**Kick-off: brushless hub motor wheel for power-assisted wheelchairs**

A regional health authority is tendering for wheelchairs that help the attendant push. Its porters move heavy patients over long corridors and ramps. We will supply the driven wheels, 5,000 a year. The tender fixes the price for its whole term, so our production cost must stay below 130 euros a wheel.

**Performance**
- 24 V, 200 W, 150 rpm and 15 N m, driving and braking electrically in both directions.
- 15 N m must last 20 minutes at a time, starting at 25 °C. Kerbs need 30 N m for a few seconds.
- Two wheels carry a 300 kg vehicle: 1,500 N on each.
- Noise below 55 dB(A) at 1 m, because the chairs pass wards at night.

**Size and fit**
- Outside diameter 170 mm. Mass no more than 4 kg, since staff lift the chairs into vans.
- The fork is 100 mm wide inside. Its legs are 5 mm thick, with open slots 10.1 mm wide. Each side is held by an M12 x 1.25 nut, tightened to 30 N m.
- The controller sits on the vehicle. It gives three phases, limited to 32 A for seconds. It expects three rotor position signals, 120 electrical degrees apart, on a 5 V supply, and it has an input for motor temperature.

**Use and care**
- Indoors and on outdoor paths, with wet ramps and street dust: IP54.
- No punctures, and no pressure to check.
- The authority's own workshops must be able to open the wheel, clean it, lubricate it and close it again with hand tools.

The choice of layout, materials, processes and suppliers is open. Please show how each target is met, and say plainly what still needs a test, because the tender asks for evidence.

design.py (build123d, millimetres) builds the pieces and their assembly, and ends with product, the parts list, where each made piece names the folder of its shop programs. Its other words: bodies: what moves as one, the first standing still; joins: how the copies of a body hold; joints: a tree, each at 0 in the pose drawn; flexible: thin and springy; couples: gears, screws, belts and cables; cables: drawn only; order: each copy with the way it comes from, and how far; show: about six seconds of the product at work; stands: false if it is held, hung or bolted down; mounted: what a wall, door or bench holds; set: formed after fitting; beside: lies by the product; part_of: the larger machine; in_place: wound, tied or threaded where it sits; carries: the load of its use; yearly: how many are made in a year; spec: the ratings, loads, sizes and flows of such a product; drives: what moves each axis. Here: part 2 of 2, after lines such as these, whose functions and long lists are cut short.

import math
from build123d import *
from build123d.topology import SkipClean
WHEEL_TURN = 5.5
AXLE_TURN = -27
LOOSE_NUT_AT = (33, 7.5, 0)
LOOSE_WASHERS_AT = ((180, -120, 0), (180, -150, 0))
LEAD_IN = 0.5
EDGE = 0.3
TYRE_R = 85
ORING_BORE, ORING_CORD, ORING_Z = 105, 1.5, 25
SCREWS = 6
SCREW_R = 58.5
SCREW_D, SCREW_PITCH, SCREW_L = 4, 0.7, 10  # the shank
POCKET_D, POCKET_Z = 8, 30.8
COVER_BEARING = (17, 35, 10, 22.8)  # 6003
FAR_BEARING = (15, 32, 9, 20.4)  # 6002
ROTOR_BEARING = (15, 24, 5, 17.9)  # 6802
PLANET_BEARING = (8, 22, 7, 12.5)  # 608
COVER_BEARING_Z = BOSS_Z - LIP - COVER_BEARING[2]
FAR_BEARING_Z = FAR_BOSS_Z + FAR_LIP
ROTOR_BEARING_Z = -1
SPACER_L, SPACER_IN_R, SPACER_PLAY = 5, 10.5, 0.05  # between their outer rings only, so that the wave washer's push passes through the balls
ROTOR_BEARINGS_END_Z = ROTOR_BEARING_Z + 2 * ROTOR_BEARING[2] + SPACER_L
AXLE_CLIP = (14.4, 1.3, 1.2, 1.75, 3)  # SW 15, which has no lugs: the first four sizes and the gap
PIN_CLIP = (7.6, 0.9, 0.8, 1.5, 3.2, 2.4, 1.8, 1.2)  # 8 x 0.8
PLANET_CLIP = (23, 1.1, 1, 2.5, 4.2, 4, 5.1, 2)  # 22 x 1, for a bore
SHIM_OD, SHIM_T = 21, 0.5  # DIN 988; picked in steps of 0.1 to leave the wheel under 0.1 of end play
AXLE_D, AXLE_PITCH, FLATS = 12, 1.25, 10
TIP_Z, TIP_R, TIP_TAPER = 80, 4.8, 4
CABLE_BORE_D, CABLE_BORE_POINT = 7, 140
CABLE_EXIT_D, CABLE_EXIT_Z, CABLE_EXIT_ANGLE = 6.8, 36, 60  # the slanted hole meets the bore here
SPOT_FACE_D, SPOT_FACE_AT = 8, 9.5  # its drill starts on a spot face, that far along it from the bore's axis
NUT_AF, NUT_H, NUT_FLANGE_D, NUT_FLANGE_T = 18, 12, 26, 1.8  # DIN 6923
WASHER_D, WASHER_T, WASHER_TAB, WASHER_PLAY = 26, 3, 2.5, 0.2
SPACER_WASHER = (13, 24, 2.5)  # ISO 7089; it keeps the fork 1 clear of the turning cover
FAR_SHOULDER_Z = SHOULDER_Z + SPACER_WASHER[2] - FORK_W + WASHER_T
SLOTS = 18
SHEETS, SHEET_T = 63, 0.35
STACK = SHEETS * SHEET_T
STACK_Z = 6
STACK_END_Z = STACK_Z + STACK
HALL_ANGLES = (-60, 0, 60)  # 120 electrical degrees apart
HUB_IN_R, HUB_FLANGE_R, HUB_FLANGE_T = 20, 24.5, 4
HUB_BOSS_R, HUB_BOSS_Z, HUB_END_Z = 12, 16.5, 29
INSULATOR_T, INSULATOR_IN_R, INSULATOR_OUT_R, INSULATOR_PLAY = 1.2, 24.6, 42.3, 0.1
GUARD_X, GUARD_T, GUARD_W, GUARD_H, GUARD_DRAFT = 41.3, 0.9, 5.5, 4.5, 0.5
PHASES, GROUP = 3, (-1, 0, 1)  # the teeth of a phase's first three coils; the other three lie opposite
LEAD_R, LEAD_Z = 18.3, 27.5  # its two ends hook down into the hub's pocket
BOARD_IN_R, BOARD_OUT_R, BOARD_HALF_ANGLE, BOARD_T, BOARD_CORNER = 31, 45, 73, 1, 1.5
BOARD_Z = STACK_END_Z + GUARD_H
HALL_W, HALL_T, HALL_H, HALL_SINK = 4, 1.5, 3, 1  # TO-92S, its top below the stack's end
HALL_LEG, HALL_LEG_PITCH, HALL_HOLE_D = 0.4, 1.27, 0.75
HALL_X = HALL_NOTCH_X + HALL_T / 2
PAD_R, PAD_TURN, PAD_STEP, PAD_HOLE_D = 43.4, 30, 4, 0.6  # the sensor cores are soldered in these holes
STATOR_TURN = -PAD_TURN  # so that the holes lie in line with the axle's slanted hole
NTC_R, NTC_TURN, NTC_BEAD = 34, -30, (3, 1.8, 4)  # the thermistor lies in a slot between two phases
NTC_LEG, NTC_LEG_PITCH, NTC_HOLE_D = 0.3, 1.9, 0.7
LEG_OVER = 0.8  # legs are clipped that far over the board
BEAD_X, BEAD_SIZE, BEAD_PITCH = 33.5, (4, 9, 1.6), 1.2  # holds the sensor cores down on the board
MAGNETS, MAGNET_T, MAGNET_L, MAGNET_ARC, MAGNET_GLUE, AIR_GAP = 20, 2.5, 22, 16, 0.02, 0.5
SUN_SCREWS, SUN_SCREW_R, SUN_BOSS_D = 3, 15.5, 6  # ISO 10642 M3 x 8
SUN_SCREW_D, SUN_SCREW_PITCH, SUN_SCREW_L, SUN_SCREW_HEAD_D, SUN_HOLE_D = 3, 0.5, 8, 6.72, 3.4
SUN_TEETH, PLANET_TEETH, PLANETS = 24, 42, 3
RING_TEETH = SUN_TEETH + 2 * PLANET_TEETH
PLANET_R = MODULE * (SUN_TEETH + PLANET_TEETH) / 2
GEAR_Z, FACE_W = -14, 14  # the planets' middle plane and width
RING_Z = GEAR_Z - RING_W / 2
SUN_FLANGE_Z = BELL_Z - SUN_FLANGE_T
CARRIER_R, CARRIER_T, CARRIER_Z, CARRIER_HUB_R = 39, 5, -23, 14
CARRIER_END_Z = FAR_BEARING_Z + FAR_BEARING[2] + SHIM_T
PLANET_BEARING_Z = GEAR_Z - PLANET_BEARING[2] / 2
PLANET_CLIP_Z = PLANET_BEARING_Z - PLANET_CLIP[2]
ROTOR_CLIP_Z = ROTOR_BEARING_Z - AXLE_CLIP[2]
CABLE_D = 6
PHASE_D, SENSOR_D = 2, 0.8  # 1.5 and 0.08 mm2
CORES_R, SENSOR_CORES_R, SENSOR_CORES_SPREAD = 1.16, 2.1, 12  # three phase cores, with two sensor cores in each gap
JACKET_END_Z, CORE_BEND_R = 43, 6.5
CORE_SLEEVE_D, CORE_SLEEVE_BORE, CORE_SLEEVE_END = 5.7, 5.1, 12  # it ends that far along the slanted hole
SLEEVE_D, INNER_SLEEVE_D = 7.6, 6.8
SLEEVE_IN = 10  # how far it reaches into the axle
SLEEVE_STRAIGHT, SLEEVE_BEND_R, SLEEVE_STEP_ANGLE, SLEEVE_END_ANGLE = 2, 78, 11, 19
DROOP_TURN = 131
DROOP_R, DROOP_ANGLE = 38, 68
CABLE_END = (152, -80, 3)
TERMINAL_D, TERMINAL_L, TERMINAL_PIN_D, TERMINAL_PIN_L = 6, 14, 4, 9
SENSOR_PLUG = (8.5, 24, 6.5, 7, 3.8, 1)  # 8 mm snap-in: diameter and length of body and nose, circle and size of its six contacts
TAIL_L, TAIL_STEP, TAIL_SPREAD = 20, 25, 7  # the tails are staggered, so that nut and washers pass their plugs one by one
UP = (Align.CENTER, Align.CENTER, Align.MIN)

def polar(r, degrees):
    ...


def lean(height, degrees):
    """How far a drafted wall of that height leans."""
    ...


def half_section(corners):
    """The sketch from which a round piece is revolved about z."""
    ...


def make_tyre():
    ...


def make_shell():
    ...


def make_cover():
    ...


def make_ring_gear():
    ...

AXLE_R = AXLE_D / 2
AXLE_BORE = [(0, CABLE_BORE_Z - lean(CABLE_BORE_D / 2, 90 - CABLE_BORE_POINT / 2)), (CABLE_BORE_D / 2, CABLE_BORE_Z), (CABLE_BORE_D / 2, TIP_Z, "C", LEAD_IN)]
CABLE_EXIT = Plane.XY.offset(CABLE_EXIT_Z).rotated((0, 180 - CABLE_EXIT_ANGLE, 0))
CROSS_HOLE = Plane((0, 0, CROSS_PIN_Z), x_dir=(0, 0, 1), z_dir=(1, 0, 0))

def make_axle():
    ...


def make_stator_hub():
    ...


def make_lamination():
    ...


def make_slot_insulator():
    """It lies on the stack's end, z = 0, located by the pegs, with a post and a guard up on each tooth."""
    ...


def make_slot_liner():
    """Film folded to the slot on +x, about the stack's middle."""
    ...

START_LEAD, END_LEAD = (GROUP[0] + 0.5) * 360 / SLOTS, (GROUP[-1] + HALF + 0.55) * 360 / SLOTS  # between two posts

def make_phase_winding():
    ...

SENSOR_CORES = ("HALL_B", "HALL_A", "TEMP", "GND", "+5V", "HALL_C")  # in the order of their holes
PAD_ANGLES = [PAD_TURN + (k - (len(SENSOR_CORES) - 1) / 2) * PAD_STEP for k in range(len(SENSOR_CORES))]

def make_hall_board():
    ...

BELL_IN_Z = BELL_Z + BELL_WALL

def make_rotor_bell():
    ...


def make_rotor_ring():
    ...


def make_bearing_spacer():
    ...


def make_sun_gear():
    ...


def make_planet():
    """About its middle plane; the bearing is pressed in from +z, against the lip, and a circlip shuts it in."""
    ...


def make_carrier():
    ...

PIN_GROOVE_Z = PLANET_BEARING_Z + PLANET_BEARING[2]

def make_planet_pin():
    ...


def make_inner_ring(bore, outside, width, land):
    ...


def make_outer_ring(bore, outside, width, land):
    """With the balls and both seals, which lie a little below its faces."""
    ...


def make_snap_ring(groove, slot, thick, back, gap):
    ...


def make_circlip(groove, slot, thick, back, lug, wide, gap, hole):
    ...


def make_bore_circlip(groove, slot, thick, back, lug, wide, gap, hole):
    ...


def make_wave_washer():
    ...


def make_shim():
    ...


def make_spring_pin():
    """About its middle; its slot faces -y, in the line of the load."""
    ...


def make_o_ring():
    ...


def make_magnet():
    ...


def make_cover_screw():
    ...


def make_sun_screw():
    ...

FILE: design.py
def make_flange_nut():
    with BuildPart() as nut:
        with BuildSketch():
            RegularPolygon(NUT_AF / 2, 6, major_radius=False, rotation=30)
        extrude(amount=NUT_H)
        Cone(0.475 * NUT_AF + lean(NUT_H, 60), 0.475 * NUT_AF, NUT_H, align=UP, mode=Mode.INTERSECT)
        revolve(half_section([(0, 0), (NUT_FLANGE_D / 2, 0), (NUT_FLANGE_D / 2, NUT_FLANGE_T, "R", 0.8), (NUT_AF / 2 - 1, 2.2 * NUT_FLANGE_T), (0, 2.2 * NUT_FLANGE_T)]), Axis.Z)
        with Locations((0, 0, NUT_H)):
            CounterSinkHole(AXLE_R, AXLE_R + LEAD_IN, NUT_H, 90)
    return nut.part


def make_spacer_washer():
    bore, outside, thick = SPACER_WASHER
    with BuildPart() as washer:
        Cylinder(outside / 2, thick, align=UP)
        Hole(bore / 2)
    return washer.part


def make_tab_washer():
    """Its tab lies in the fork's slot and takes the motor's torque."""
    with BuildPart() as washer:
        with BuildSketch():
            Circle(WASHER_D / 2)
        extrude(amount=-WASHER_T)
        with BuildSketch():
            Circle(AXLE_R + WASHER_PLAY / 2)
            Rectangle(FLATS + WASHER_PLAY, WASHER_D, mode=Mode.INTERSECT)
        extrude(amount=-WASHER_T, mode=Mode.SUBTRACT)
        chamfer(washer.faces().sort_by(Axis.Z)[0].inner_wires()[0].edges(), WASHER_PLAY)
        with BuildSketch():
            with Locations((0, WASHER_D / 2 - WASHER_T)):
                Rectangle(FLATS - WASHER_PLAY, WASHER_T)
        extrude(amount=WASHER_TAB)
    return washer.part


def make_hall_sensor():
    """z = 0 is the end of its body from which the legs rise. The bevelled face looks at the magnets, +x; the legs are +5 V at +y, 0 V, and the output at -y."""
    with BuildPart() as sensor:
        Box(HALL_T, HALL_W, HALL_H, align=(Align.CENTER, Align.CENTER, Align.MAX))
        chamfer(sensor.edges().filter_by(Axis.Z).group_by(Axis.X)[-1], 0.7)
        with GridLocations(0, HALL_LEG_PITCH, 1, 3):
            Box(HALL_LEG, HALL_LEG, HALL_SINK + GUARD_H + BOARD_T + LEG_OVER, align=UP)
    return sensor.part


def make_thermistor():
    """z = 0 is the top of its bead, level with the stack's end."""
    length, width, height = NTC_BEAD
    with BuildPart() as thermistor:
        with BuildSketch():
            SlotOverall(length, width)
        extrude(amount=-height)
        fillet(thermistor.faces().sort_by(Axis.Z)[0].edges(), width / 3)
        with GridLocations(NTC_LEG_PITCH, 0, 2, 1):
            Cylinder(NTC_LEG / 2, GUARD_H + BOARD_T + LEG_OVER, align=UP)
    return thermistor.part


def make_wire_bead():
    """Silicone over the sensor cores; it lies on z = 0."""
    with BuildPart() as bead:
        Box(*BEAD_SIZE, align=UP)
        fillet(bead.faces().sort_by(Axis.Z)[-1].edges(), LEAD_IN)
        with BuildSketch(Plane.YZ):
            with Locations((0, BEAD_SIZE[2] / 2)), GridLocations(BEAD_PITCH, 0, len(SENSOR_CORES), 1):
                Circle(SENSOR_D / 2)
        extrude(amount=BEAD_SIZE[0], both=True, mode=Mode.SUBTRACT)
    return bead.part


def make_cable_sleeve():
    """Two layers of thin shrink tube, shrunk on before the cable is drawn in. z = 0 is the axle's tip; it bends toward +x."""
    with BuildPart() as sleeve:
        for d, start, angle, mode in ((INNER_SLEEVE_D, -SLEEVE_IN, SLEEVE_END_ANGLE, Mode.ADD), (SLEEVE_D, 0, SLEEVE_STEP_ANGLE, Mode.ADD),
                                      (CABLE_D + 0.1, -SLEEVE_IN - 1, SLEEVE_END_ANGLE + 1, Mode.SUBTRACT)):
            with BuildLine(Plane.XZ) as way:
                straight = Line((0, start), (0, SLEEVE_STRAIGHT))
                JernArc(straight @ 1, straight % 1, SLEEVE_BEND_R, -angle)
            with BuildSketch(Plane.XY.offset(start)):
                Circle(d / 2)
            sweep(path=way.wire(), mode=mode)
    return sleeve.part


def core_way(start_z):
    """The middle of the bundle of cores, down the bore from that station and out through the slanted hole."""
    end = CABLE_EXIT.from_local_coords((0, 0, CORE_SLEEVE_END))
    with BuildLine() as way:
        FilletPolyline((0, 0, start_z), CABLE_EXIT.origin, end, radius=CORE_BEND_R)
    return way.wire()


def make_core_sleeve():
    """Braided glass sleeving, which takes the cores from the jacket's end past the edge between the axle's two holes."""
    way = core_way(JACKET_END_Z)
    with BuildPart() as sleeve:
        with BuildSketch(Plane.XY.offset(JACKET_END_Z)):
            Circle(CORE_SLEEVE_D / 2)
            Circle(CORE_SLEEVE_BORE / 2, mode=Mode.SUBTRACT)
        sweep(path=way)
    return sleeve.part


def make_potting():
    """Resin that fills both of the axle's holes round the cable. It seals them, and grips the jacket over 27 mm; the bend locks it in."""
    way, top = core_way(JACKET_END_Z), TIP_Z - SLEEVE_IN
    with BuildPart() as potting:
        revolve(half_section([*AXLE_BORE[:2], (CABLE_BORE_D / 2, top), (CABLE_D / 2, top), (CABLE_D / 2, JACKET_END_Z), (0, JACKET_END_Z)]), Axis.Z)
        with BuildSketch(CABLE_EXIT):
            Circle(CABLE_EXIT_D / 2)
        extrude(amount=SPOT_FACE_AT)
        with BuildSketch(Plane.XY.offset(JACKET_END_Z)):
            Circle(CORE_SLEEVE_D / 2)
        sweep(path=way, mode=Mode.SUBTRACT)
    return potting.part


def make_phase_terminal():
    with BuildPart() as terminal:
        tip = TERMINAL_L + TERMINAL_PIN_L
        revolve(half_section([(0, 0), (TERMINAL_D / 2, 0, "C", 1), (TERMINAL_D / 2, TERMINAL_L, "C", EDGE), (TERMINAL_PIN_D / 2, TERMINAL_L),
                              (TERMINAL_PIN_D / 2, tip, "R", 1.5), (0, tip)]), Axis.Z)
    return terminal.part


def make_sensor_plug():
    d, length, nose_d, nose, circle, contact = SENSOR_PLUG
    with BuildPart() as plug:
        revolve(half_section([(0, 0), (d / 2, 0, "C", 2), (d / 2, length, "C", EDGE), (nose_d / 2, length), (nose_d / 2, length + nose, "C", EDGE), (0, length + nose)]), Axis.Z)
        with Locations((0, 0, length + nose)), PolarLocations(circle / 2, len(SENSOR_CORES), 45, 270, endpoint=True):  # the wider gap keys it
            Hole(contact / 2, nose)
    return plug.part


# ---------------------------------------------------------------- places
AXIS = Plane((0, 0, TYRE_R), x_dir=(0, 0, 1), z_dir=(1, 0, 0)).location
FIXED = AXIS * Rot(0, 0, AXLE_TURN)
WHEEL = AXIS * Rot(0, 0, WHEEL_TURN)
RATIO = RING_TEETH / SUN_TEETH
ROTOR = FIXED * Rot(0, 0, -RATIO * (WHEEL_TURN - AXLE_TURN))
PLANET_SPIN = Rot(0, 0, RING_TEETH / PLANET_TEETH * (WHEEL_TURN - AXLE_TURN))
PINS = [FIXED * Rot(0, 0, k * 360 / PLANETS) * Pos(PLANET_R, 0) for k in range(PLANETS)]
STATOR = FIXED * Rot(0, 0, STATOR_TURN)
STACK_MIDDLE = STATOR * Pos(0, 0, STACK_Z + STACK / 2)
BOARD_TOP_Z = BOARD_Z + BOARD_T
DROOP = AXIS * Rot(0, 0, DROOP_TURN) * Pos(0, 0, TIP_Z)
FLIP = Rot(180, 0, 0)
TAILS = [Pos(CABLE_END) * Pos((k - 3) * TAIL_SPREAD, -TAIL_L - k * TAIL_STEP) for k in range(3)]
PLUG_TAIL = Pos(CABLE_END) * Pos(TAIL_SPREAD / 2, -TAIL_L - 3 * TAIL_STEP, (SENSOR_PLUG[0] - CABLE_D) / 2)


def along(z):
    return Pos(0, 0, z)


# ---------------------------------------------------------------- wiring
def point(place, at, way):
    """A point of a cable and its heading, given in that place's frame."""
    start = (place * Pos(at)).position
    return ["axle", list(start), list(((place * Pos(Vector(at) + Vector(way))).position - start).normalized())]


def round_axle(r, angle, z, way=(0, 1, 0)):
    """A point at that radius and angle; its heading is (outward, round, along)."""
    return point(FIXED * Rot(0, 0, angle), (r, 0, z), way)


def drooping(angle):
    """The main cable where it has bent that far from the axle's line."""
    inside = min(angle, SLEEVE_END_ANGLE)
    (c0, s0), (c1, s1) = polar(1, inside), polar(1, angle)
    return point(DROOP, (SLEEVE_BEND_R * (1 - c0) + DROOP_R * (c0 - c1), 0, SLEEVE_STRAIGHT + SLEEVE_BEND_R * s0 + DROOP_R * (s1 - s0)), (s1, 0, c1))


def out_of_axle(toward, across):
    """A core from the jacket's end to the end of its sleeving; toward and across place it in the bundle."""
    c, s = polar(1, CABLE_EXIT_ANGLE)
    leg = lean(CORE_BEND_R, CABLE_EXIT_ANGLE / 2)
    slanted = [point(FIXED, (run * s + toward * c, across, CABLE_EXIT_Z - run * c + toward * s), (s, 0, -c)) for run in (leg, CORE_SLEEVE_END)]
    return [point(FIXED, (toward, across, z), (0, 0, -1)) for z in (JACKET_END_Z, CABLE_EXIT_Z + leg)] + slanted


def in_pocket(r, z, start, end):
    """A run round the hub's pocket, at that radius and station, between two angles."""
    count = max(1, round(abs(end - start) / 30))
    return [round_axle(r, start + (end - start) * k / count, z, (0, math.copysign(1, end - start), 0)) for k in range(count + 1)]


def phase_core(place, angle, *way):
    """From the jacket to the start of a winding, which stands at that angle."""
    return [*out_of_axle(*polar(CORES_R, place)), *way, round_axle(LEAD_R, angle, LEAD_Z, (0.3, math.copysign(1, angle), 0.5))]


def star_tail(angle, r):
    """The end of a winding, sleeved, from its hook at that angle along the pocket's floor to the star point."""
    way = math.copysign(1, STAR_TURN - angle)
    run = in_pocket(r, STAR_Z, angle + 20 * way, STAR_TURN - 15 * way)
    return [round_axle(LEAD_R, angle, LEAD_Z, (0, 0, -1)), *run, round_axle(LEAD_R - 1, STAR_TURN, STAR_Z, (0, way, 0))]


def sensor_core(k, place):
    """From the jacket over the posts and through the bead to its hole in the board."""
    y, high = (k - (len(SENSOR_CORES) - 1) / 2) * BEAD_PITCH, BOARD_TOP_Z + BEAD_SIZE[2] / 2
    toward, across = polar(SENSOR_CORES_R, place)
    angle = PAD_ANGLES[k] + STATOR_TURN
    return [*out_of_axle(toward, across), point(FIXED, (HUB_IN_R - 5, y, HUB_END_Z + 1.5 + toward / 2), (1, 0, 0.3)),
            point(FIXED, (INSULATOR_IN_R, y, BOARD_TOP_Z), (1, 0, 0.3)),
            *(point(FIXED, (BEAD_X + way * BEAD_SIZE[0] / 2, y, high), (1, 0, 0)) for way in (-1, 1)),
            round_axle(PAD_R - 2.7, angle, BOARD_TOP_Z + 1.5, (1, 0, 0)), round_axle(PAD_R, angle, BOARD_TOP_Z, (0.5, 0, -1))]


def wire(d, colour, through):
    return {"d": d, "finish": f"{colour} plastic", "through": through}


PHASE_COLOURS = ("yellow", "blue", "green")  # of the windings round the stator, so that phases and Hall signals follow in the same order
SENSOR_COLOURS = {"HALL_A": "yellow", "HALL_B": "green", "HALL_C": "blue", "TEMP": "white", "GND": "black", "+5V": "red"}
SENSOR_PLACES = [gap + way * SENSOR_CORES_SPREAD for gap, way in ((-120, 1), (-120, -1), (0, -1), (0, 1), (120, 1), (120, -1))]
STARTS = [STATOR_TURN + START_LEAD + k * 360 / PHASES for k in range(PHASES)]
ENDS = sorted((STATOR_TURN + END_LEAD + k * 360 / PHASES) % 360 for k in range(PHASES))
STAR_TURN, STAR_Z, TAIL_D = 130, 21.8, 1.8
CORES_RUN = (15.3, 24.6)  # radius and station of the phase cores in the pocket
AHEAD = (0, -1, 0)

# Supply: 24 V DC from the vehicle's fused battery to its controller, 12.5 A at 15 N m and 150 rpm.
# Motor: the controller's three-phase bridge, 15 A rated and 32 A for seconds, through the bullet terminals and three
#   1.5 mm2 cores to three windings of 0.057 ohm, in star. The four joints are soldered, sleeved and varnished down in the hub's pocket.
# Brake and stop: the bridge brakes the wheel. Its stop input brakes it to rest, then cuts the drive and shorts the phases.
#   Nothing in the wheel holds it without current: the vehicle must have a parking brake of its own that applies itself.
# Hall board: 5 V, 25 mA from the controller; red +5 V, black 0 V, and yellow, green and blue to its three Hall inputs.
#   Each switches as the voltage from the phase of its colour to the next passes zero: yellow to green, green to blue, blue to yellow.
# Thermistor: the white core to the controller's temperature input, which lowers the current from 110 C and cuts it at 125 C.
#   15 N m is a half-hour rating.
cables = [
    {"d": CABLE_D, "finish": "black rubber", "through": [
        point(FIXED, (0, 0, JACKET_END_Z), (0, 0, 1)), *(drooping(angle) for angle in (0, SLEEVE_STEP_ANGLE, SLEEVE_END_ANGLE, 45, DROOP_ANGLE)),
        point(Pos(CABLE_END), (0, 0, 0), AHEAD)]},
    wire(PHASE_D, PHASE_COLOURS[0], phase_core(-60, STARTS[0], round_axle(16.5, -17, 26.8, (0.8, -1, -0.1)))),
    wire(PHASE_D, PHASE_COLOURS[1], phase_core(60, STARTS[1], round_axle(15.8, 17, 26.3, (0.6, 1, -0.4)), *in_pocket(*CORES_RUN, 48, 58))),
    wire(PHASE_D, PHASE_COLOURS[2], phase_core(180, STARTS[2] - 360, round_axle(14.6, -12, 25.3, (0.6, -1, -0.3)), *in_pocket(*CORES_RUN, -40, -130))),
    *[wire(TAIL_D, "white", star_tail(angle, r)) for angle, r in zip(ENDS, (LEAD_R - 0.5, LEAD_R - 0.5, LEAD_R - 2.5))],
    *[wire(SENSOR_D, SENSOR_COLOURS[net], sensor_core(k, place)) for k, (net, place) in enumerate(zip(SENSOR_CORES, SENSOR_PLACES))],
    *[wire(PHASE_D, colour, [point(Pos(CABLE_END), (0, 0, 0), AHEAD), point(tail, (0, 0, 0), AHEAD)]) for colour, tail in zip(PHASE_COLOURS, TAILS)],
    *[wire(SENSOR_D, colour, [point(Pos(CABLE_END), (0.5 * (k - 2.5), 0, 1.5), AHEAD), point(PLUG_TAIL, (SENSOR_D * (k - 2.5), 0, 0), AHEAD)])
      for k, colour in enumerate(SENSOR_COLOURS.values())],
]


# ---------------------------------------------------------------- product
def copies(name, count):
    return [f"{name}-{k + 1}" for k in range(count)]


def bearing(name, size, finish="bright steel"):
    return {f"{name} bearing inner ring": {"bought": f"BEARING {size}", "finish": "bright steel"},
            f"{name} bearing outer ring": {"bought": f"BEARING {size}", "finish": finish}}


def rings(name, k=1):
    return [f"{name} bearing inner ring-{k}", f"{name} bearing outer ring-{k}"]


def put(names, way, travel):
    return {"put": names if isinstance(names, list) else [names], "from": list(way), "travel": travel}


def outward(place):
    return point(place, (0, 0, 0), (1, 0, 0))[2]


NEAR, FAR, ABOVE = (1, 0, 0), (-1, 0, 0), (0, 0, 1)
CENTRE = [0, 0, TYRE_R]
EACH_PLANET = range(1, PLANETS + 1)
LAMINATIONS = copies("Lamination", SHEETS)

if __name__ == "__main__":
    lamination, insulator, liner, winding, magnet = make_lamination(), make_slot_insulator(), make_slot_liner(), make_phase_winding(), make_magnet()
    planet, planet_pin, tab_washer = make_planet(), make_planet_pin(), make_tab_washer()
    axle_clip, pin_clip, planet_clip = make_snap_ring(*AXLE_CLIP), make_circlip(*PIN_CLIP), make_bore_circlip(*PLANET_CLIP)
    rotor_inner, rotor_outer = make_inner_ring(*ROTOR_BEARING), make_outer_ring(*ROTOR_BEARING)
    planet_inner, planet_outer = make_inner_ring(*PLANET_BEARING), make_outer_ring(*PLANET_BEARING)
    cover_screw, sun_screw, nut = make_cover_screw(), make_sun_screw(), make_flange_nut()
    hall_sensor, terminal = make_hall_sensor(), make_phase_terminal()
    rotor_seats = [along(ROTOR_BEARING_Z + k * (ROTOR_BEARING[2] + SPACER_L)) for k in range(2)]
    assembly = Compound(children=[
        FIXED * make_axle(),  # Axle-1
        STATOR * make_stator_hub(),  # Stator hub-1
        *[STATOR * along(STACK_Z + k * SHEET_T) * lamination for k in range(SHEETS)],  # Lamination
        STATOR * along(STACK_END_Z) * insulator,  # Slot insulator-1
        STATOR * along(STACK_Z) * FLIP * insulator,  # Slot insulator-2
        *[STACK_MIDDLE * place * liner for place in PolarLocations(0, SLOTS, 180 / SLOTS)],  # Slot liner
        *[STACK_MIDDLE * place * winding for place in PolarLocations(0, PHASES)],  # Phase winding
        STATOR * along(BOARD_Z) * make_hall_board(),  # Hall board-1
        *[STATOR * Rot(0, 0, angle) * Pos(HALL_X, 0, STACK_END_Z - HALL_SINK) * hall_sensor for angle in HALL_ANGLES],  # Hall sensor
        STATOR * Rot(0, 0, NTC_TURN) * Pos(NTC_R, 0, STACK_END_Z) * make_thermistor(),  # Thermistor-1
        FIXED * Pos(BEAD_X, 0, BOARD_TOP_Z) * make_wire_bead(),  # Wire bead-1
        FIXED * along(ROTOR_BEARINGS_END_Z) * make_wave_washer(),  # Wave washer-1
        *[FIXED * seat * rotor_inner for seat in rotor_seats],  # Rotor bearing inner ring
        *[ROTOR * seat * rotor_outer for seat in rotor_seats],  # Rotor bearing outer ring
        ROTOR * along(ROTOR_BEARING_Z + ROTOR_BEARING[2]) * make_bearing_spacer(),  # Bearing spacer-1
        ROTOR * make_rotor_bell(),  # Rotor bell-1
        ROTOR * along(BELL_IN_Z) * make_rotor_ring(),  # Rotor ring-1
        *[ROTOR * place * along(STACK_Z) * magnet for place in PolarLocations(0, MAGNETS)],  # Magnet
        ROTOR * make_sun_gear(),  # Sun gear-1
        *[ROTOR * place * along(SUN_FLANGE_Z) * FLIP * sun_screw for place in PolarLocations(SUN_SCREW_R, SUN_SCREWS)],  # Sun screw
        *[FIXED * along(z) * axle_clip for z in (ROTOR_CLIP_Z, CARRIER_Z)],  # Axle circlip
        FIXED * make_carrier(),  # Carrier-1
        FIXED * CROSS_HOLE.location * make_spring_pin(),  # Spring pin-1
        *[pin * planet_pin for pin in PINS],  # Planet pin
        *[pin * along(PLANET_BEARING_Z) * planet_inner for pin in PINS],  # Planet bearing inner ring
        *[pin * along(PLANET_BEARING_Z) * planet_outer for pin in PINS],  # Planet bearing outer ring
        *[pin * along(GEAR_Z) * PLANET_SPIN * FLIP * planet for pin in PINS],  # Planet
        *[pin * along(PLANET_CLIP_Z) * planet_clip for pin in PINS],  # Planet circlip
        *[pin * along(PIN_GROOVE_Z) * pin_clip for pin in PINS],  # Pin circlip
        FIXED * along(CARRIER_END_Z - SHIM_T) * make_shim(),  # Shim-1
        FIXED * along(FAR_BEARING_Z) * make_inner_ring(*FAR_BEARING),  # Far bearing inner ring-1
        WHEEL * along(FAR_BEARING_Z) * make_outer_ring(*FAR_BEARING),  # Far bearing outer ring-1
        WHEEL * make_shell(),  # Shell-1
        WHEEL * along(RING_Z) * make_ring_gear(),  # Ring gear-1
        WHEEL * make_tyre(),  # Tyre-1
        FIXED * along(COVER_BEARING_Z) * make_inner_ring(*COVER_BEARING),  # Cover bearing inner ring-1
        WHEEL * along(COVER_BEARING_Z) * make_outer_ring(*COVER_BEARING),  # Cover bearing outer ring-1
        WHEEL * make_cover(),  # Cover-1
        WHEEL * along(ORING_Z) * make_o_ring(),  # O-ring-1
        *[WHEEL * place * along(POCKET_Z) * cover_screw for place in PolarLocations(SCREW_R, SCREWS)],  # Cover screw
        FIXED * make_core_sleeve(),  # Core sleeve-1
        FIXED * make_potting(),  # Potting-1
        DROOP * make_cable_sleeve(),  # Cable sleeve-1
        FIXED * along(FAR_SHOULDER_Z - WASHER_T) * FLIP * tab_washer,  # Tab washer-1
        FIXED * along(FAR_SHOULDER_Z - WASHER_T - WASHER_TAB) * FLIP * nut,  # Flange nut-1
        Pos(LOOSE_WASHERS_AT[0]) * make_spacer_washer(),  # Spacer washer-1
        Pos(LOOSE_WASHERS_AT[1]) * along(WASHER_T) * tab_washer,  # Tab washer-2
        Pos(LOOSE_NUT_AT) * nut,  # Flange nut-2
        *[tail * Rot(90, 0, 0) * terminal for tail in TAILS],  # Phase terminal
        PLUG_TAIL * Rot(90, 0, 0) * make_sensor_plug(),  # Sensor plug-1
    ])

product = {
    "name": "6.5-inch geared brushless hub motor wheel",
    "yearly": 5000,
    "pieces": {
        "Tyre": {"folder": "tyre", "material": "rubber NR", "finish": "black rubber"},
        "Shell": {"folder": "shell", "material": "aluminium A380", "finish": "polished aluminium"},  # bright from its finishing cut, not buffed
        "Cover": {"folder": "cover", "material": "aluminium A380", "finish": "polished aluminium"},  # likewise
        "Ring gear": {"folder": "ring_gear", "material": "sintered steel", "finish": "steel"},  # the three sintered pieces are copper steel FC-0208
        "Axle": {"folder": "axle", "material": "alloy steel 42CrMo4", "finish": "blackened steel"},
        "Stator hub": {"folder": "stator_hub", "material": "aluminium A380", "finish": "aluminium"},
        "Lamination": {"folder": "lamination", "material": "electrical steel M270-35A", "finish": "steel"},
        "Slot insulator": {"folder": "slot_insulator", "material": "PA6-GF30", "finish": "#d8d28a plastic"},
        "Slot liner": {"folder": "slot_liner", "material": "PET", "finish": "white plastic", "flexible": True},
        # Wire off the reel: a flyer winder lays it round the teeth through the slot mouths, with no needle in the slot
        "Phase winding": {"bought": "enamelled copper winding wire 1.4, IEC 60317-13, to 200 C, 5.1 m", "material": "copper", "finish": "copper", "grams": 70},
        "Hall board": {"folder": "hall_board", "material": "FR4", "finish": "green"},
        "Rotor bell": {"folder": "rotor_bell", "material": "aluminium A380", "finish": "aluminium"},
        "Rotor ring": {"folder": "rotor_ring", "material": "mild steel S235", "finish": "steel"},
        "Bearing spacer": {"folder": "bearing_spacer", "material": "aluminium 6061-T6", "finish": "aluminium"},
        "Sun gear": {"folder": "sun_gear", "material": "sintered steel", "finish": "steel"},
        "Carrier": {"folder": "carrier", "material": "sintered steel", "finish": "steel"},
        "Planet pin": {"folder": "planet_pin", "material": "cold-heading steel C10C", "finish": "steel", "set": True},
        "Planet": {"folder": "planet", "material": "PA6-GF30", "finish": "#eee3b0 plastic"},
        **bearing("Cover", 6003, "blackened steel"),  # all are 2RS; on this and the next only the rubber seals are black
        **bearing("Far", 6002, "blackened steel"),
        **bearing("Rotor", 6802),
        **bearing("Planet", 608),
        "Magnet": {"bought": "arc magnet N38SH, R47 x R44.5 x 16 deg x 22, nickel plated", "material": "neodymium", "finish": "nickel", "grams": 5.3},
        "Hall sensor": {"bought": "Hall latch SS41F, TO-92S, 4.5 to 24 V", "material": "epoxy", "finish": "black plastic", "grams": 0.1},
        "Thermistor": {"bought": "NTC thermistor 10k, B 3950, epoxy bead, to 150 C", "material": "epoxy", "finish": "black plastic", "grams": 0.05},
        "Wire bead": {"bought": "neutral-cure RTV silicone adhesive, to 200 C", "material": "silicone", "finish": "white rubber", "grams": 0.05},
        "Wave washer": {"bought": "wave spring washer 18.6 x 15.3 x 0.25, free height 1.9, 25 N", "material": "spring steel", "finish": "bright steel", "grams": 0.17, "flexible": True},
        "Shim": {"bought": "shim ring 15 x 21 x 0.5, steel, DIN 988", "material": "steel", "finish": "bright steel", "grams": 0.65},
        "Axle circlip": {"bought": "shaft circlip without lugs SW 15 x 1.2, groove 14.4 x 1.3", "material": "spring steel", "finish": "blackened spring steel", "grams": 0.8},
        "Pin circlip": {"bought": "shaft circlip DIN 471 8 x 0.8, groove 7.6 x 0.9", "material": "spring steel", "finish": "blackened spring steel", "grams": 0.24, "flexible": True},
        "Planet circlip": {"bought": "bore circlip DIN 472 22 x 1, groove 23 x 1.1", "material": "spring steel", "finish": "blackened spring steel", "grams": 1},
        "Spring pin": {"bought": "slotted spring pin ISO 8752 6 x 26, heavy duty, 26.04 kN", "material": "spring steel", "finish": "oiled spring steel", "grams": 3.4},
        "O-ring": {"bought": f"ORING {ORING_BORE}x{ORING_CORD}", "material": "rubber NBR"},
        "Sun screw": {"bought": f"ISO10642 M{SUN_SCREW_D}x{SUN_SCREW_L}"},
        "Cover screw": {"bought": "pan head screw JIS B 1111 M4 x 10, cross recess, stainless", "material": "stainless steel 304", "finish": "stainless steel", "grams": 1.5,
                        "threads": [{"male": True, "d": SCREW_D, "pitch": SCREW_PITCH, "from": [0, 0, 0], "to": [0, 0, -SCREW_L]}]},
        "Flange nut": {"bought": "flange nut M12 x 1.25, class 8, zinc plated, DIN 6923", "material": "steel, class 8", "finish": "zinc steel", "grams": 22.3,
                       "threads": [{"male": False, "d": AXLE_D, "pitch": AXLE_PITCH, "from": [0, 0, 0], "to": [0, 0, NUT_H]}]},
        "Spacer washer": {"bought": f"ISO7089 M{AXLE_D}"},
        "Tab washer": {"bought": "anti-rotation tab washer for M12 hub axles, 10 across flats, hardened, zinc plated", "material": "steel", "finish": "zinc steel", "grams": 10},
        "Core sleeve": {"bought": "varnished braided glass sleeving, 5 mm, class F, to 155 C", "material": "fabric", "finish": "white plastic", "grams": 0.15},
        "Potting": {"bought": "two-part polyurethane potting resin, to 130 C", "material": "polyurethane resin", "finish": "black plastic", "grams": 0.6},
        "Cable sleeve": {"bought": "thin-wall heat-shrink tube 2:1, unlined, 6.4/3.2 under 9.5/4.8", "material": "rubber", "finish": "black rubber", "grams": 0.6},
        "Phase terminal": {"bought": "4 mm bullet terminal, crimped, insulated, 40 A", "material": "brass", "finish": "brass", "grams": 1.5},  # in one with its sleeve
        "Sensor plug": {"bought": "8 mm snap-in sensor plug, 6 ways, keyed, 3 A", "material": "PA6", "finish": "black plastic", "grams": 2.5},
    },
    "bodies": {
        "axle": ["Axle-1"],
        "wheel": ["Shell-1", "Cover-1", "Tyre-1", "Ring gear-1", "O-ring-1", "Far bearing outer ring-1", "Cover bearing outer ring-1",
                  *copies("Cover screw", SCREWS)],
        "rotor": ["Rotor bell-1", "Rotor ring-1", "Sun gear-1", "Bearing spacer-1", *copies("Magnet", MAGNETS),
                  *copies("Sun screw", SUN_SCREWS), *copies("Rotor bearing outer ring", 2)],
        **{f"planet {k}": [f"Planet-{k}", f"Planet bearing outer ring-{k}", f"Planet circlip-{k}"] for k in EACH_PLANET},
    },

    "joins": [  # glue is epoxy for 150 C, unless said otherwise; all nine screws are threadlocked
        ["Stator hub-1", "Axle-1", "press"],  # on the knurl
        *[[sheet, above, "press"] for sheet, above in zip(LAMINATIONS, LAMINATIONS[1:])],  # peg in pit: the die stacks them into one pack
        *[[sheet, "Stator hub-1", "press"] for sheet in LAMINATIONS],  # the pack goes on in one stroke, keyed, against the flange
        ["Slot insulator-1", LAMINATIONS[-1], "glue"], ["Slot insulator-2", LAMINATIONS[0], "glue"],  # held by the windings and their varnish
        *[[name, LAMINATIONS[0], "glue"] for name in copies("Slot liner", SLOTS)],  # likewise
        *[[name, "Slot insulator-1", "linked"] for name in copies("Phase winding", PHASES)],  # wound over both insulators and the liners, and varnished
        ["Hall board-1", "Slot insulator-1", "glue"], ["Wire bead-1", "Hall board-1", "glue"],
        *[[name, "Hall board-1", "solder"] for name in (*copies("Hall sensor", len(HALL_ANGLES)), "Thermistor-1")],  # the bead is bedded in varnish
        ["Potting-1", "Axle-1", "glue"], ["Core sleeve-1", "Potting-1", "glue"],  # by the resin, injected until it shows at the axle's tip,
        ["Cable sleeve-1", "Axle-1", "glue"],  # so that it also fills the gap round the shrink tube
        ["Rotor ring-1", "Rotor bell-1", "press"],  # and bonded
        *[[name, "Rotor ring-1", "glue"] for name in copies("Magnet", MAGNETS)],  # north and south inward by turns, spaced by a comb
        *[[name, "Rotor bell-1", "press"] for name in copies("Rotor bearing outer ring", 2)],  # with retaining compound
        *[[name, "Axle-1", "snap"] for name in copies("Axle circlip", 2)],
        *[[f"Planet pin-{k}", "Carrier-1", "stake"] for k in EACH_PLANET],
        *[[f"Planet bearing outer ring-{k}", f"Planet-{k}", "press"] for k in EACH_PLANET],
        *[[f"Planet circlip-{k}", f"Planet-{k}", "snap"] for k in EACH_PLANET],
        *[[f"Pin circlip-{k}", f"Planet pin-{k}", "snap"] for k in EACH_PLANET],
        ["Spring pin-1", "Carrier-1", "press"], ["Spring pin-1", "Axle-1", "press"],
        ["Ring gear-1", "Shell-1", "press"],  # on its knurl, at any angle
        ["Far bearing outer ring-1", "Shell-1", "press"], ["Cover bearing outer ring-1", "Cover-1", "press"],  # with retaining compound
        ["Tyre-1", "Shell-1", "overmould"],  # vulcanised onto the blasted and primed seat
    ],
    "joints": [
        {"name": "wheel", "type": "hinge", "on": "axle", "moves": "wheel", "at": CENTRE, "axis": NEAR},
        {"name": "rotor", "type": "hinge", "on": "axle", "moves": "rotor", "at": CENTRE, "axis": NEAR},
        *[{"name": f"planet {k}", "type": "hinge", "on": "axle", "moves": f"planet {k}", "at": list((pin * along(GEAR_Z)).position), "axis": NEAR}
          for k, pin in zip(EACH_PLANET, PINS)],
    ],
    "couples": [  # listed from the wheel back; the power runs from the sun through all three planets to the ring
        *[{"follows": f"planet {k}", "drive": "wheel", "ratio": RING_TEETH / PLANET_TEETH, "between": [f"Planet-{k}", "Ring gear-1"]} for k in EACH_PLANET],
        {"follows": "rotor", "drive": "planet 1", "ratio": -PLANET_TEETH / SUN_TEETH, "between": ["Sun gear-1", "Planet-1"]},
    ],
    "drives": [{"joint": "wheel", "by": [LAMINATIONS[SHEETS // 2], "Magnet-1"], "rated": 15, "peak": 30, "speed": 900, "brake": False}],
    "cables": cables,
    "order": [
        {"put": ["Axle-1"]},
        {"group": "Hall unit", "steps": [{"put": ["Hall board-1"]}, put([*copies("Hall sensor", len(HALL_ANGLES)), "Thermistor-1"], FAR, 12)]},
        {"group": "pack", "steps": [{"put": LAMINATIONS[:1]}, *[put(sheet, NEAR, 1) for sheet in LAMINATIONS[1:]]]},  # in the stamping die, one sheet a stroke
        {"group": "stator", "steps": [
            {"put": ["Stator hub-1"]}, put("@pack", NEAR, 25), put("Slot insulator-1", NEAR, 10), put("Slot insulator-2", FAR, 10), put(copies("Slot liner", SLOTS), NEAR, 30),
            *[{"put": [name], "in_place": "wound"} for name in copies("Phase winding", PHASES)], put("@Hall unit", NEAR, 15)]},
        put("@stator", FAR, 115),
        put("Cable sleeve-1", NEAR, 15), {"put": ["Core sleeve-1"], "in_place": "threaded"},  # both on the cable, which is then soldered to windings and board
        {"put": ["Potting-1"], "in_place": "poured"}, {"put": ["Wire bead-1"], "in_place": "poured"},
        put("Wave washer-1", FAR, 90),
        {"group": "rotor", "steps": [
            {"put": ["Rotor bell-1"]}, put("Rotor ring-1", NEAR, 15), put(copies("Magnet", MAGNETS), NEAR, 25),
            put(rings("Rotor", 2), FAR, 20), put("Bearing spacer-1", FAR, 15), put(rings("Rotor", 1), FAR, 15)]},
        put("@rotor", FAR, 110),  # in a guide, against the magnets' pull
        put("Axle circlip-1", FAR, 80), put("Sun gear-1", FAR, 80), put(copies("Sun screw", SUN_SCREWS), FAR, 15), put("Axle circlip-2", FAR, 60),
        *[{"group": f"planet {k}", "steps": [{"put": [f"Planet-{k}"]}, put(rings("Planet", k), FAR, 15), put(f"Planet circlip-{k}", FAR, 10)]} for k in EACH_PLANET],
        {"group": "carrier", "steps": [
            {"put": ["Carrier-1"]}, put(copies("Planet pin", PLANETS), NEAR, 10),
            *[put(f"@planet {k}", NEAR, 15) for k in EACH_PLANET], put(copies("Pin circlip", PLANETS), NEAR, 10)]},
        put("@carrier", FAR, 75),  # it turns freely while the planets find the sun, and is then turned until the cross holes meet
        put("Spring pin-1", outward(FIXED), 30), put("Shim-1", FAR, 45),
        {"group": "wheel", "steps": [
            {"put": ["Shell-1"]}, put("Tyre-1", FAR, 75),  # as raw rubber, in its mould
            put(rings("Far"), NEAR, 80), put("Ring gear-1", NEAR, 55)]},
        put("@wheel", FAR, 105),  # over greased teeth, turning it until they mesh
        {"group": "cover", "steps": [{"put": ["Cover-1"]}, put(rings("Cover"), FAR, 25), put("O-ring-1", FAR, 10)]},
        put("@cover", NEAR, 60), put(copies("Cover screw", SCREWS), NEAR, 25),
        put("Tab washer-1", FAR, 30), put("Flange nut-1", FAR, 25),  # run up to the tab until the fork's leg comes between them
        put([*copies("Phase terminal", len(TAILS)), "Sensor plug-1"], AHEAD, 10), put("Flange nut-2", NEAR, 30), put(["Spacer washer-1", "Tab washer-2"], ABOVE, 10),
    ],
    "show": [{"move": {"wheel": 540}, "seconds": 3}, {"move": {"wheel": 0}, "seconds": 3}],
    "carries": [{"on": ["Tyre-1"], "newtons": 1500, "way": ABOVE}],  # half of a 300 kg vehicle
    "stands": False, "mounted": ["Axle-1"], "part_of": "wheelchair",
    "beside": ["Spacer washer-1", "Tab washer-2", "Flange nut-2"],  # in use these hold the cable end in the fork
    "spec": {"grams": 3500, "size": [None, None, 2 * TYRE_R], "volts": 24, "watts": 200, "ip": 54,
             "mates": [["Axle-1", "M12x1.25"]], "loads": [{"joint": "wheel", "newton_metres": 30}]},  # the peak torque
}
